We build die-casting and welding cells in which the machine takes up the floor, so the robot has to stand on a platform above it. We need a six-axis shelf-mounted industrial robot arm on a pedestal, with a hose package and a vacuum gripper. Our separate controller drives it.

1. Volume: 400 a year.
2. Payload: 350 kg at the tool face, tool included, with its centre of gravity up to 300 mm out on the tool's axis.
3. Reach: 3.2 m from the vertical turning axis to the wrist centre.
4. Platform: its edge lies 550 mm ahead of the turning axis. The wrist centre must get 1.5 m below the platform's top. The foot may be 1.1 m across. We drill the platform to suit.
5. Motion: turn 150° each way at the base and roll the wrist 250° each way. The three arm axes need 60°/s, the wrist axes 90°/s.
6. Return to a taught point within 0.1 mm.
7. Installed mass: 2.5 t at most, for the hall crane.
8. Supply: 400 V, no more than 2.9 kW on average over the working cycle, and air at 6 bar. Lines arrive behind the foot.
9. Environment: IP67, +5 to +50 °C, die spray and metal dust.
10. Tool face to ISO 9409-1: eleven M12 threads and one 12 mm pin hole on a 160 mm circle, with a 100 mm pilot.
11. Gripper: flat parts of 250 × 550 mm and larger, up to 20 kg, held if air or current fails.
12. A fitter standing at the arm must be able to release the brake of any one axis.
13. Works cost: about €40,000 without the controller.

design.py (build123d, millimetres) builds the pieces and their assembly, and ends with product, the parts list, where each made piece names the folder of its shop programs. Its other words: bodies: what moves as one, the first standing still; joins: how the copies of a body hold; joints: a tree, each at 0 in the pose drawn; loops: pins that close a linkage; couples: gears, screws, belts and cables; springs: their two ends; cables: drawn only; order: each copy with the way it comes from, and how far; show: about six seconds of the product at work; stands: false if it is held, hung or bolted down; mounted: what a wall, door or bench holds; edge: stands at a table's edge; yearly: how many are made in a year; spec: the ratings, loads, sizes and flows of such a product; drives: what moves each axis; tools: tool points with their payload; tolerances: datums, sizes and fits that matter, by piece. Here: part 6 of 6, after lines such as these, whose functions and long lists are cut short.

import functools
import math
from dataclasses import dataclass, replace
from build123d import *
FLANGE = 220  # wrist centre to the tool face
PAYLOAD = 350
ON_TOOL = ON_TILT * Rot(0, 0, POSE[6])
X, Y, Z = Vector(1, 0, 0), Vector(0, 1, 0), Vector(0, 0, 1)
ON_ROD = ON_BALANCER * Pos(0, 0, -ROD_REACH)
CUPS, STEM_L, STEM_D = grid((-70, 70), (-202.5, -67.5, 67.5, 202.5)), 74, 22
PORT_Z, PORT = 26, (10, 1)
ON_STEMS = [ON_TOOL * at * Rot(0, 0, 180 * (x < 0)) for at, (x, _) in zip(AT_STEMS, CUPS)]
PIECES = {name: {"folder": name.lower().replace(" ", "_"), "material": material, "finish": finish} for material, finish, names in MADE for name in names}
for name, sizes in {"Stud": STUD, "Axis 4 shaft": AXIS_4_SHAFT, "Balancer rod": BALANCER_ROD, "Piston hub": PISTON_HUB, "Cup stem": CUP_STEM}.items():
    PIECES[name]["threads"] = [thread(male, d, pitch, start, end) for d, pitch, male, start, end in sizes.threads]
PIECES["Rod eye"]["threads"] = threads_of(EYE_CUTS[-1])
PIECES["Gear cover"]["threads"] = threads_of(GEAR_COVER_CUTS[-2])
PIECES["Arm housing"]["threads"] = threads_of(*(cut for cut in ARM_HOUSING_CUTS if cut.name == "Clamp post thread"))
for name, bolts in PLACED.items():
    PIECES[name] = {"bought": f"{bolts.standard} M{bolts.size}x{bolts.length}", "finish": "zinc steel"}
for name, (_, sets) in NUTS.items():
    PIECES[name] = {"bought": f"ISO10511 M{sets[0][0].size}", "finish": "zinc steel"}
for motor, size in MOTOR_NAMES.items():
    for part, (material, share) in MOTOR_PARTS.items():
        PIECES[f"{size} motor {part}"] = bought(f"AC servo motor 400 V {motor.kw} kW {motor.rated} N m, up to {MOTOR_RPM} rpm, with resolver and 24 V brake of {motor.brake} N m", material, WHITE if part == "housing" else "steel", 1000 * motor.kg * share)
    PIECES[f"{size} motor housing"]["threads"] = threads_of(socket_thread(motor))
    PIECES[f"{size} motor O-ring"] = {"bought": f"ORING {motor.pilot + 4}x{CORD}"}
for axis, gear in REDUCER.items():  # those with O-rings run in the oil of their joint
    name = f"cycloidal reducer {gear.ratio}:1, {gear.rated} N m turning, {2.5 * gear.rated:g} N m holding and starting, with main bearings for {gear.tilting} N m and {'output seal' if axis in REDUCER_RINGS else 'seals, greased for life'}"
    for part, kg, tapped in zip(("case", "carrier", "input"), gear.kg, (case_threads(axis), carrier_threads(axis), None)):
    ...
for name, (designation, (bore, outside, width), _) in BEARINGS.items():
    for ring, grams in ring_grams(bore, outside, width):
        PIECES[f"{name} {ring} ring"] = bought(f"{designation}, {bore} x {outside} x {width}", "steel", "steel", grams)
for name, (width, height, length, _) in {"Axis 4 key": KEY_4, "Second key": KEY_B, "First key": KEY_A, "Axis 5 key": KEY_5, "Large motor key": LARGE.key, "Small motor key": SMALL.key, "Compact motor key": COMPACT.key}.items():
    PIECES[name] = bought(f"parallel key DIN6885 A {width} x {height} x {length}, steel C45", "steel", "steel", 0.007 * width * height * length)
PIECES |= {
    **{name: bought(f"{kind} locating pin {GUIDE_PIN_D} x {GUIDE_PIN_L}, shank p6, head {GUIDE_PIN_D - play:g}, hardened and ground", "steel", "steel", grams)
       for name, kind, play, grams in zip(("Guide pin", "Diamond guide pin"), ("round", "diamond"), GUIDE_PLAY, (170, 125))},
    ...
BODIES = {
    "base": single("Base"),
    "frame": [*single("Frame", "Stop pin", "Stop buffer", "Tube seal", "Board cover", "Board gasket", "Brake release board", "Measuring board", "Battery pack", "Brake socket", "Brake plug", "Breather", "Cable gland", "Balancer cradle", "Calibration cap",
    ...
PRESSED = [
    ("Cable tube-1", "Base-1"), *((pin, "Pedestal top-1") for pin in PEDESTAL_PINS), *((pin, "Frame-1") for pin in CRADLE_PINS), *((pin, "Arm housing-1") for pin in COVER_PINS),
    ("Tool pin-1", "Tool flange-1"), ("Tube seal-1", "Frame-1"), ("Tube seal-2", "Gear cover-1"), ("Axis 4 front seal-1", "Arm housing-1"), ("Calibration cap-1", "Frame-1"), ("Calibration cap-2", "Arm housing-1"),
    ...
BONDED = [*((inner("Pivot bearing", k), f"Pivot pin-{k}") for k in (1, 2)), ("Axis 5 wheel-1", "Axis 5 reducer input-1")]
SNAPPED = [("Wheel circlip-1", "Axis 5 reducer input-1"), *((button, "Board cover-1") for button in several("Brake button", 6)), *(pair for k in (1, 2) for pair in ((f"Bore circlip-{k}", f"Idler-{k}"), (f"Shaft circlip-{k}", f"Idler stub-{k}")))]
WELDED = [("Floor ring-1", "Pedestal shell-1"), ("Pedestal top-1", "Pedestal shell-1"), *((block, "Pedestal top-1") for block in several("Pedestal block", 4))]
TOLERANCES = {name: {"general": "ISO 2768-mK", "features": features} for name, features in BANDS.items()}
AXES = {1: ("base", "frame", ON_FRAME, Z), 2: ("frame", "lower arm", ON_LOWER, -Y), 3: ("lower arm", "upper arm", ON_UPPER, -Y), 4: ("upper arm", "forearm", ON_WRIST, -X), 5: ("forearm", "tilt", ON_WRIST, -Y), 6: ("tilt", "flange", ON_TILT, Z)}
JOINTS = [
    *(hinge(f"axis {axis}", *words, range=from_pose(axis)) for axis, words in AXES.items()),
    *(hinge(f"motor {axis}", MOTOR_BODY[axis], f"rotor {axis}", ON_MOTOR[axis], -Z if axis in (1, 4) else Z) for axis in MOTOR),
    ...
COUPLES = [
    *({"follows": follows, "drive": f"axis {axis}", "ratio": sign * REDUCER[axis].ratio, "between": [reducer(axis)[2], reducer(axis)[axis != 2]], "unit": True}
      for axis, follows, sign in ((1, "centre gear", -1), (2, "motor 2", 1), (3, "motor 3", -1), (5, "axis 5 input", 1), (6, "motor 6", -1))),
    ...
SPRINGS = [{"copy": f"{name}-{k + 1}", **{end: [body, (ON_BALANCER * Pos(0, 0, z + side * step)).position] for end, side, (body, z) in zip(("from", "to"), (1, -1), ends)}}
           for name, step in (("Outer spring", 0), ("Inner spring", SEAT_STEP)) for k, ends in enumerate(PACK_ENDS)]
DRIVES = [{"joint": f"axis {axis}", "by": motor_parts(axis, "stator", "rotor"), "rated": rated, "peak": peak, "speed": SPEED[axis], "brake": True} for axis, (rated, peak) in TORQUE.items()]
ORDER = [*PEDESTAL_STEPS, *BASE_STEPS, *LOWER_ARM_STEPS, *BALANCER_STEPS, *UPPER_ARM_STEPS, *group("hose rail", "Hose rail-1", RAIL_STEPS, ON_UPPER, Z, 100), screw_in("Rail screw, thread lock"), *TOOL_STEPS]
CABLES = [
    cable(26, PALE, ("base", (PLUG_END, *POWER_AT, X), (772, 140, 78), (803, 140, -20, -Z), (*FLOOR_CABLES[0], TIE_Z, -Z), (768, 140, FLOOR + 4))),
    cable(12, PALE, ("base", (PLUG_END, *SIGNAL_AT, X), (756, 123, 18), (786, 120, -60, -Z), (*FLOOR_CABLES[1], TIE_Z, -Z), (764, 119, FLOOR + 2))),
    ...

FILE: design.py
product = {
    "name": "Six-axis shelf-mounted industrial robot, 350 kg, 3.2 m",
    "yearly": 400,
    "pieces": PIECES,
    "bodies": BODIES,
    "joins": [[*pair, kind] for kind, pairs in (("press", PRESSED), ("glue", BONDED), ("snap", SNAPPED), ("weld", WELDED)) for pair in pairs],
    "tolerances": TOLERANCES,
    "joints": JOINTS,
    "loops": [{"between": ["rod", "lower arm"], "at": ON_ROD.position, "axis": Y}],
    "couples": COUPLES,
    "springs": SPRINGS,
    "drives": DRIVES,
    "tools": [{"on": "Tool flange-1", "at": (ON_TOOL * Pos(0, 0, -FLANGE)).position, "payload_kg": PAYLOAD}],  # the robot's payload; this gripper's eight cups hold 8 x 300 N, so with a factor of 2 and a friction of 0.2 it is for parts up to 24 kg
    "cables": CABLES,
    "order": ORDER,
    "show": [
        {"move": {"axis 2": 62, "axis 3": -28, "axis 5": -34}, "seconds": 1.4},
        {"move": {"axis 2": 14, "axis 3": -20, "axis 5": 6, "axis 6": 90}, "seconds": 1.1},
        {"move": {"axis 1": 100, "axis 4": 80, "axis 5": -30, "axis 6": -280}, "seconds": 2.1},
        {"move": {"axis 2": 40, "axis 3": -10, "axis 4": 0, "axis 5": -30}, "seconds": 1},
        {"move": {f"axis {axis}": 0 for axis in AXES}, "seconds": 1.6}],
    "stands": False,
    "mounted": ["Floor ring-1"],
    "edge": [-1, 0, 550],
    "spec": {"grams": 2028000, "volts": 400, "watts": 2900, "ip": 67, "mates": [["Tool flange-1", "PCD 160"]],
             "flows": [{"of": "air", "bar": 0.6, "bore": 5, "in": (ON_STEMS[0] * Pos(0, 0, -12)).position, "out": (ON_STEMS[0] * Pos(STEM_D / 2 + 8, 0, PORT_Z)).position}]},  # from a cup to its tube
}
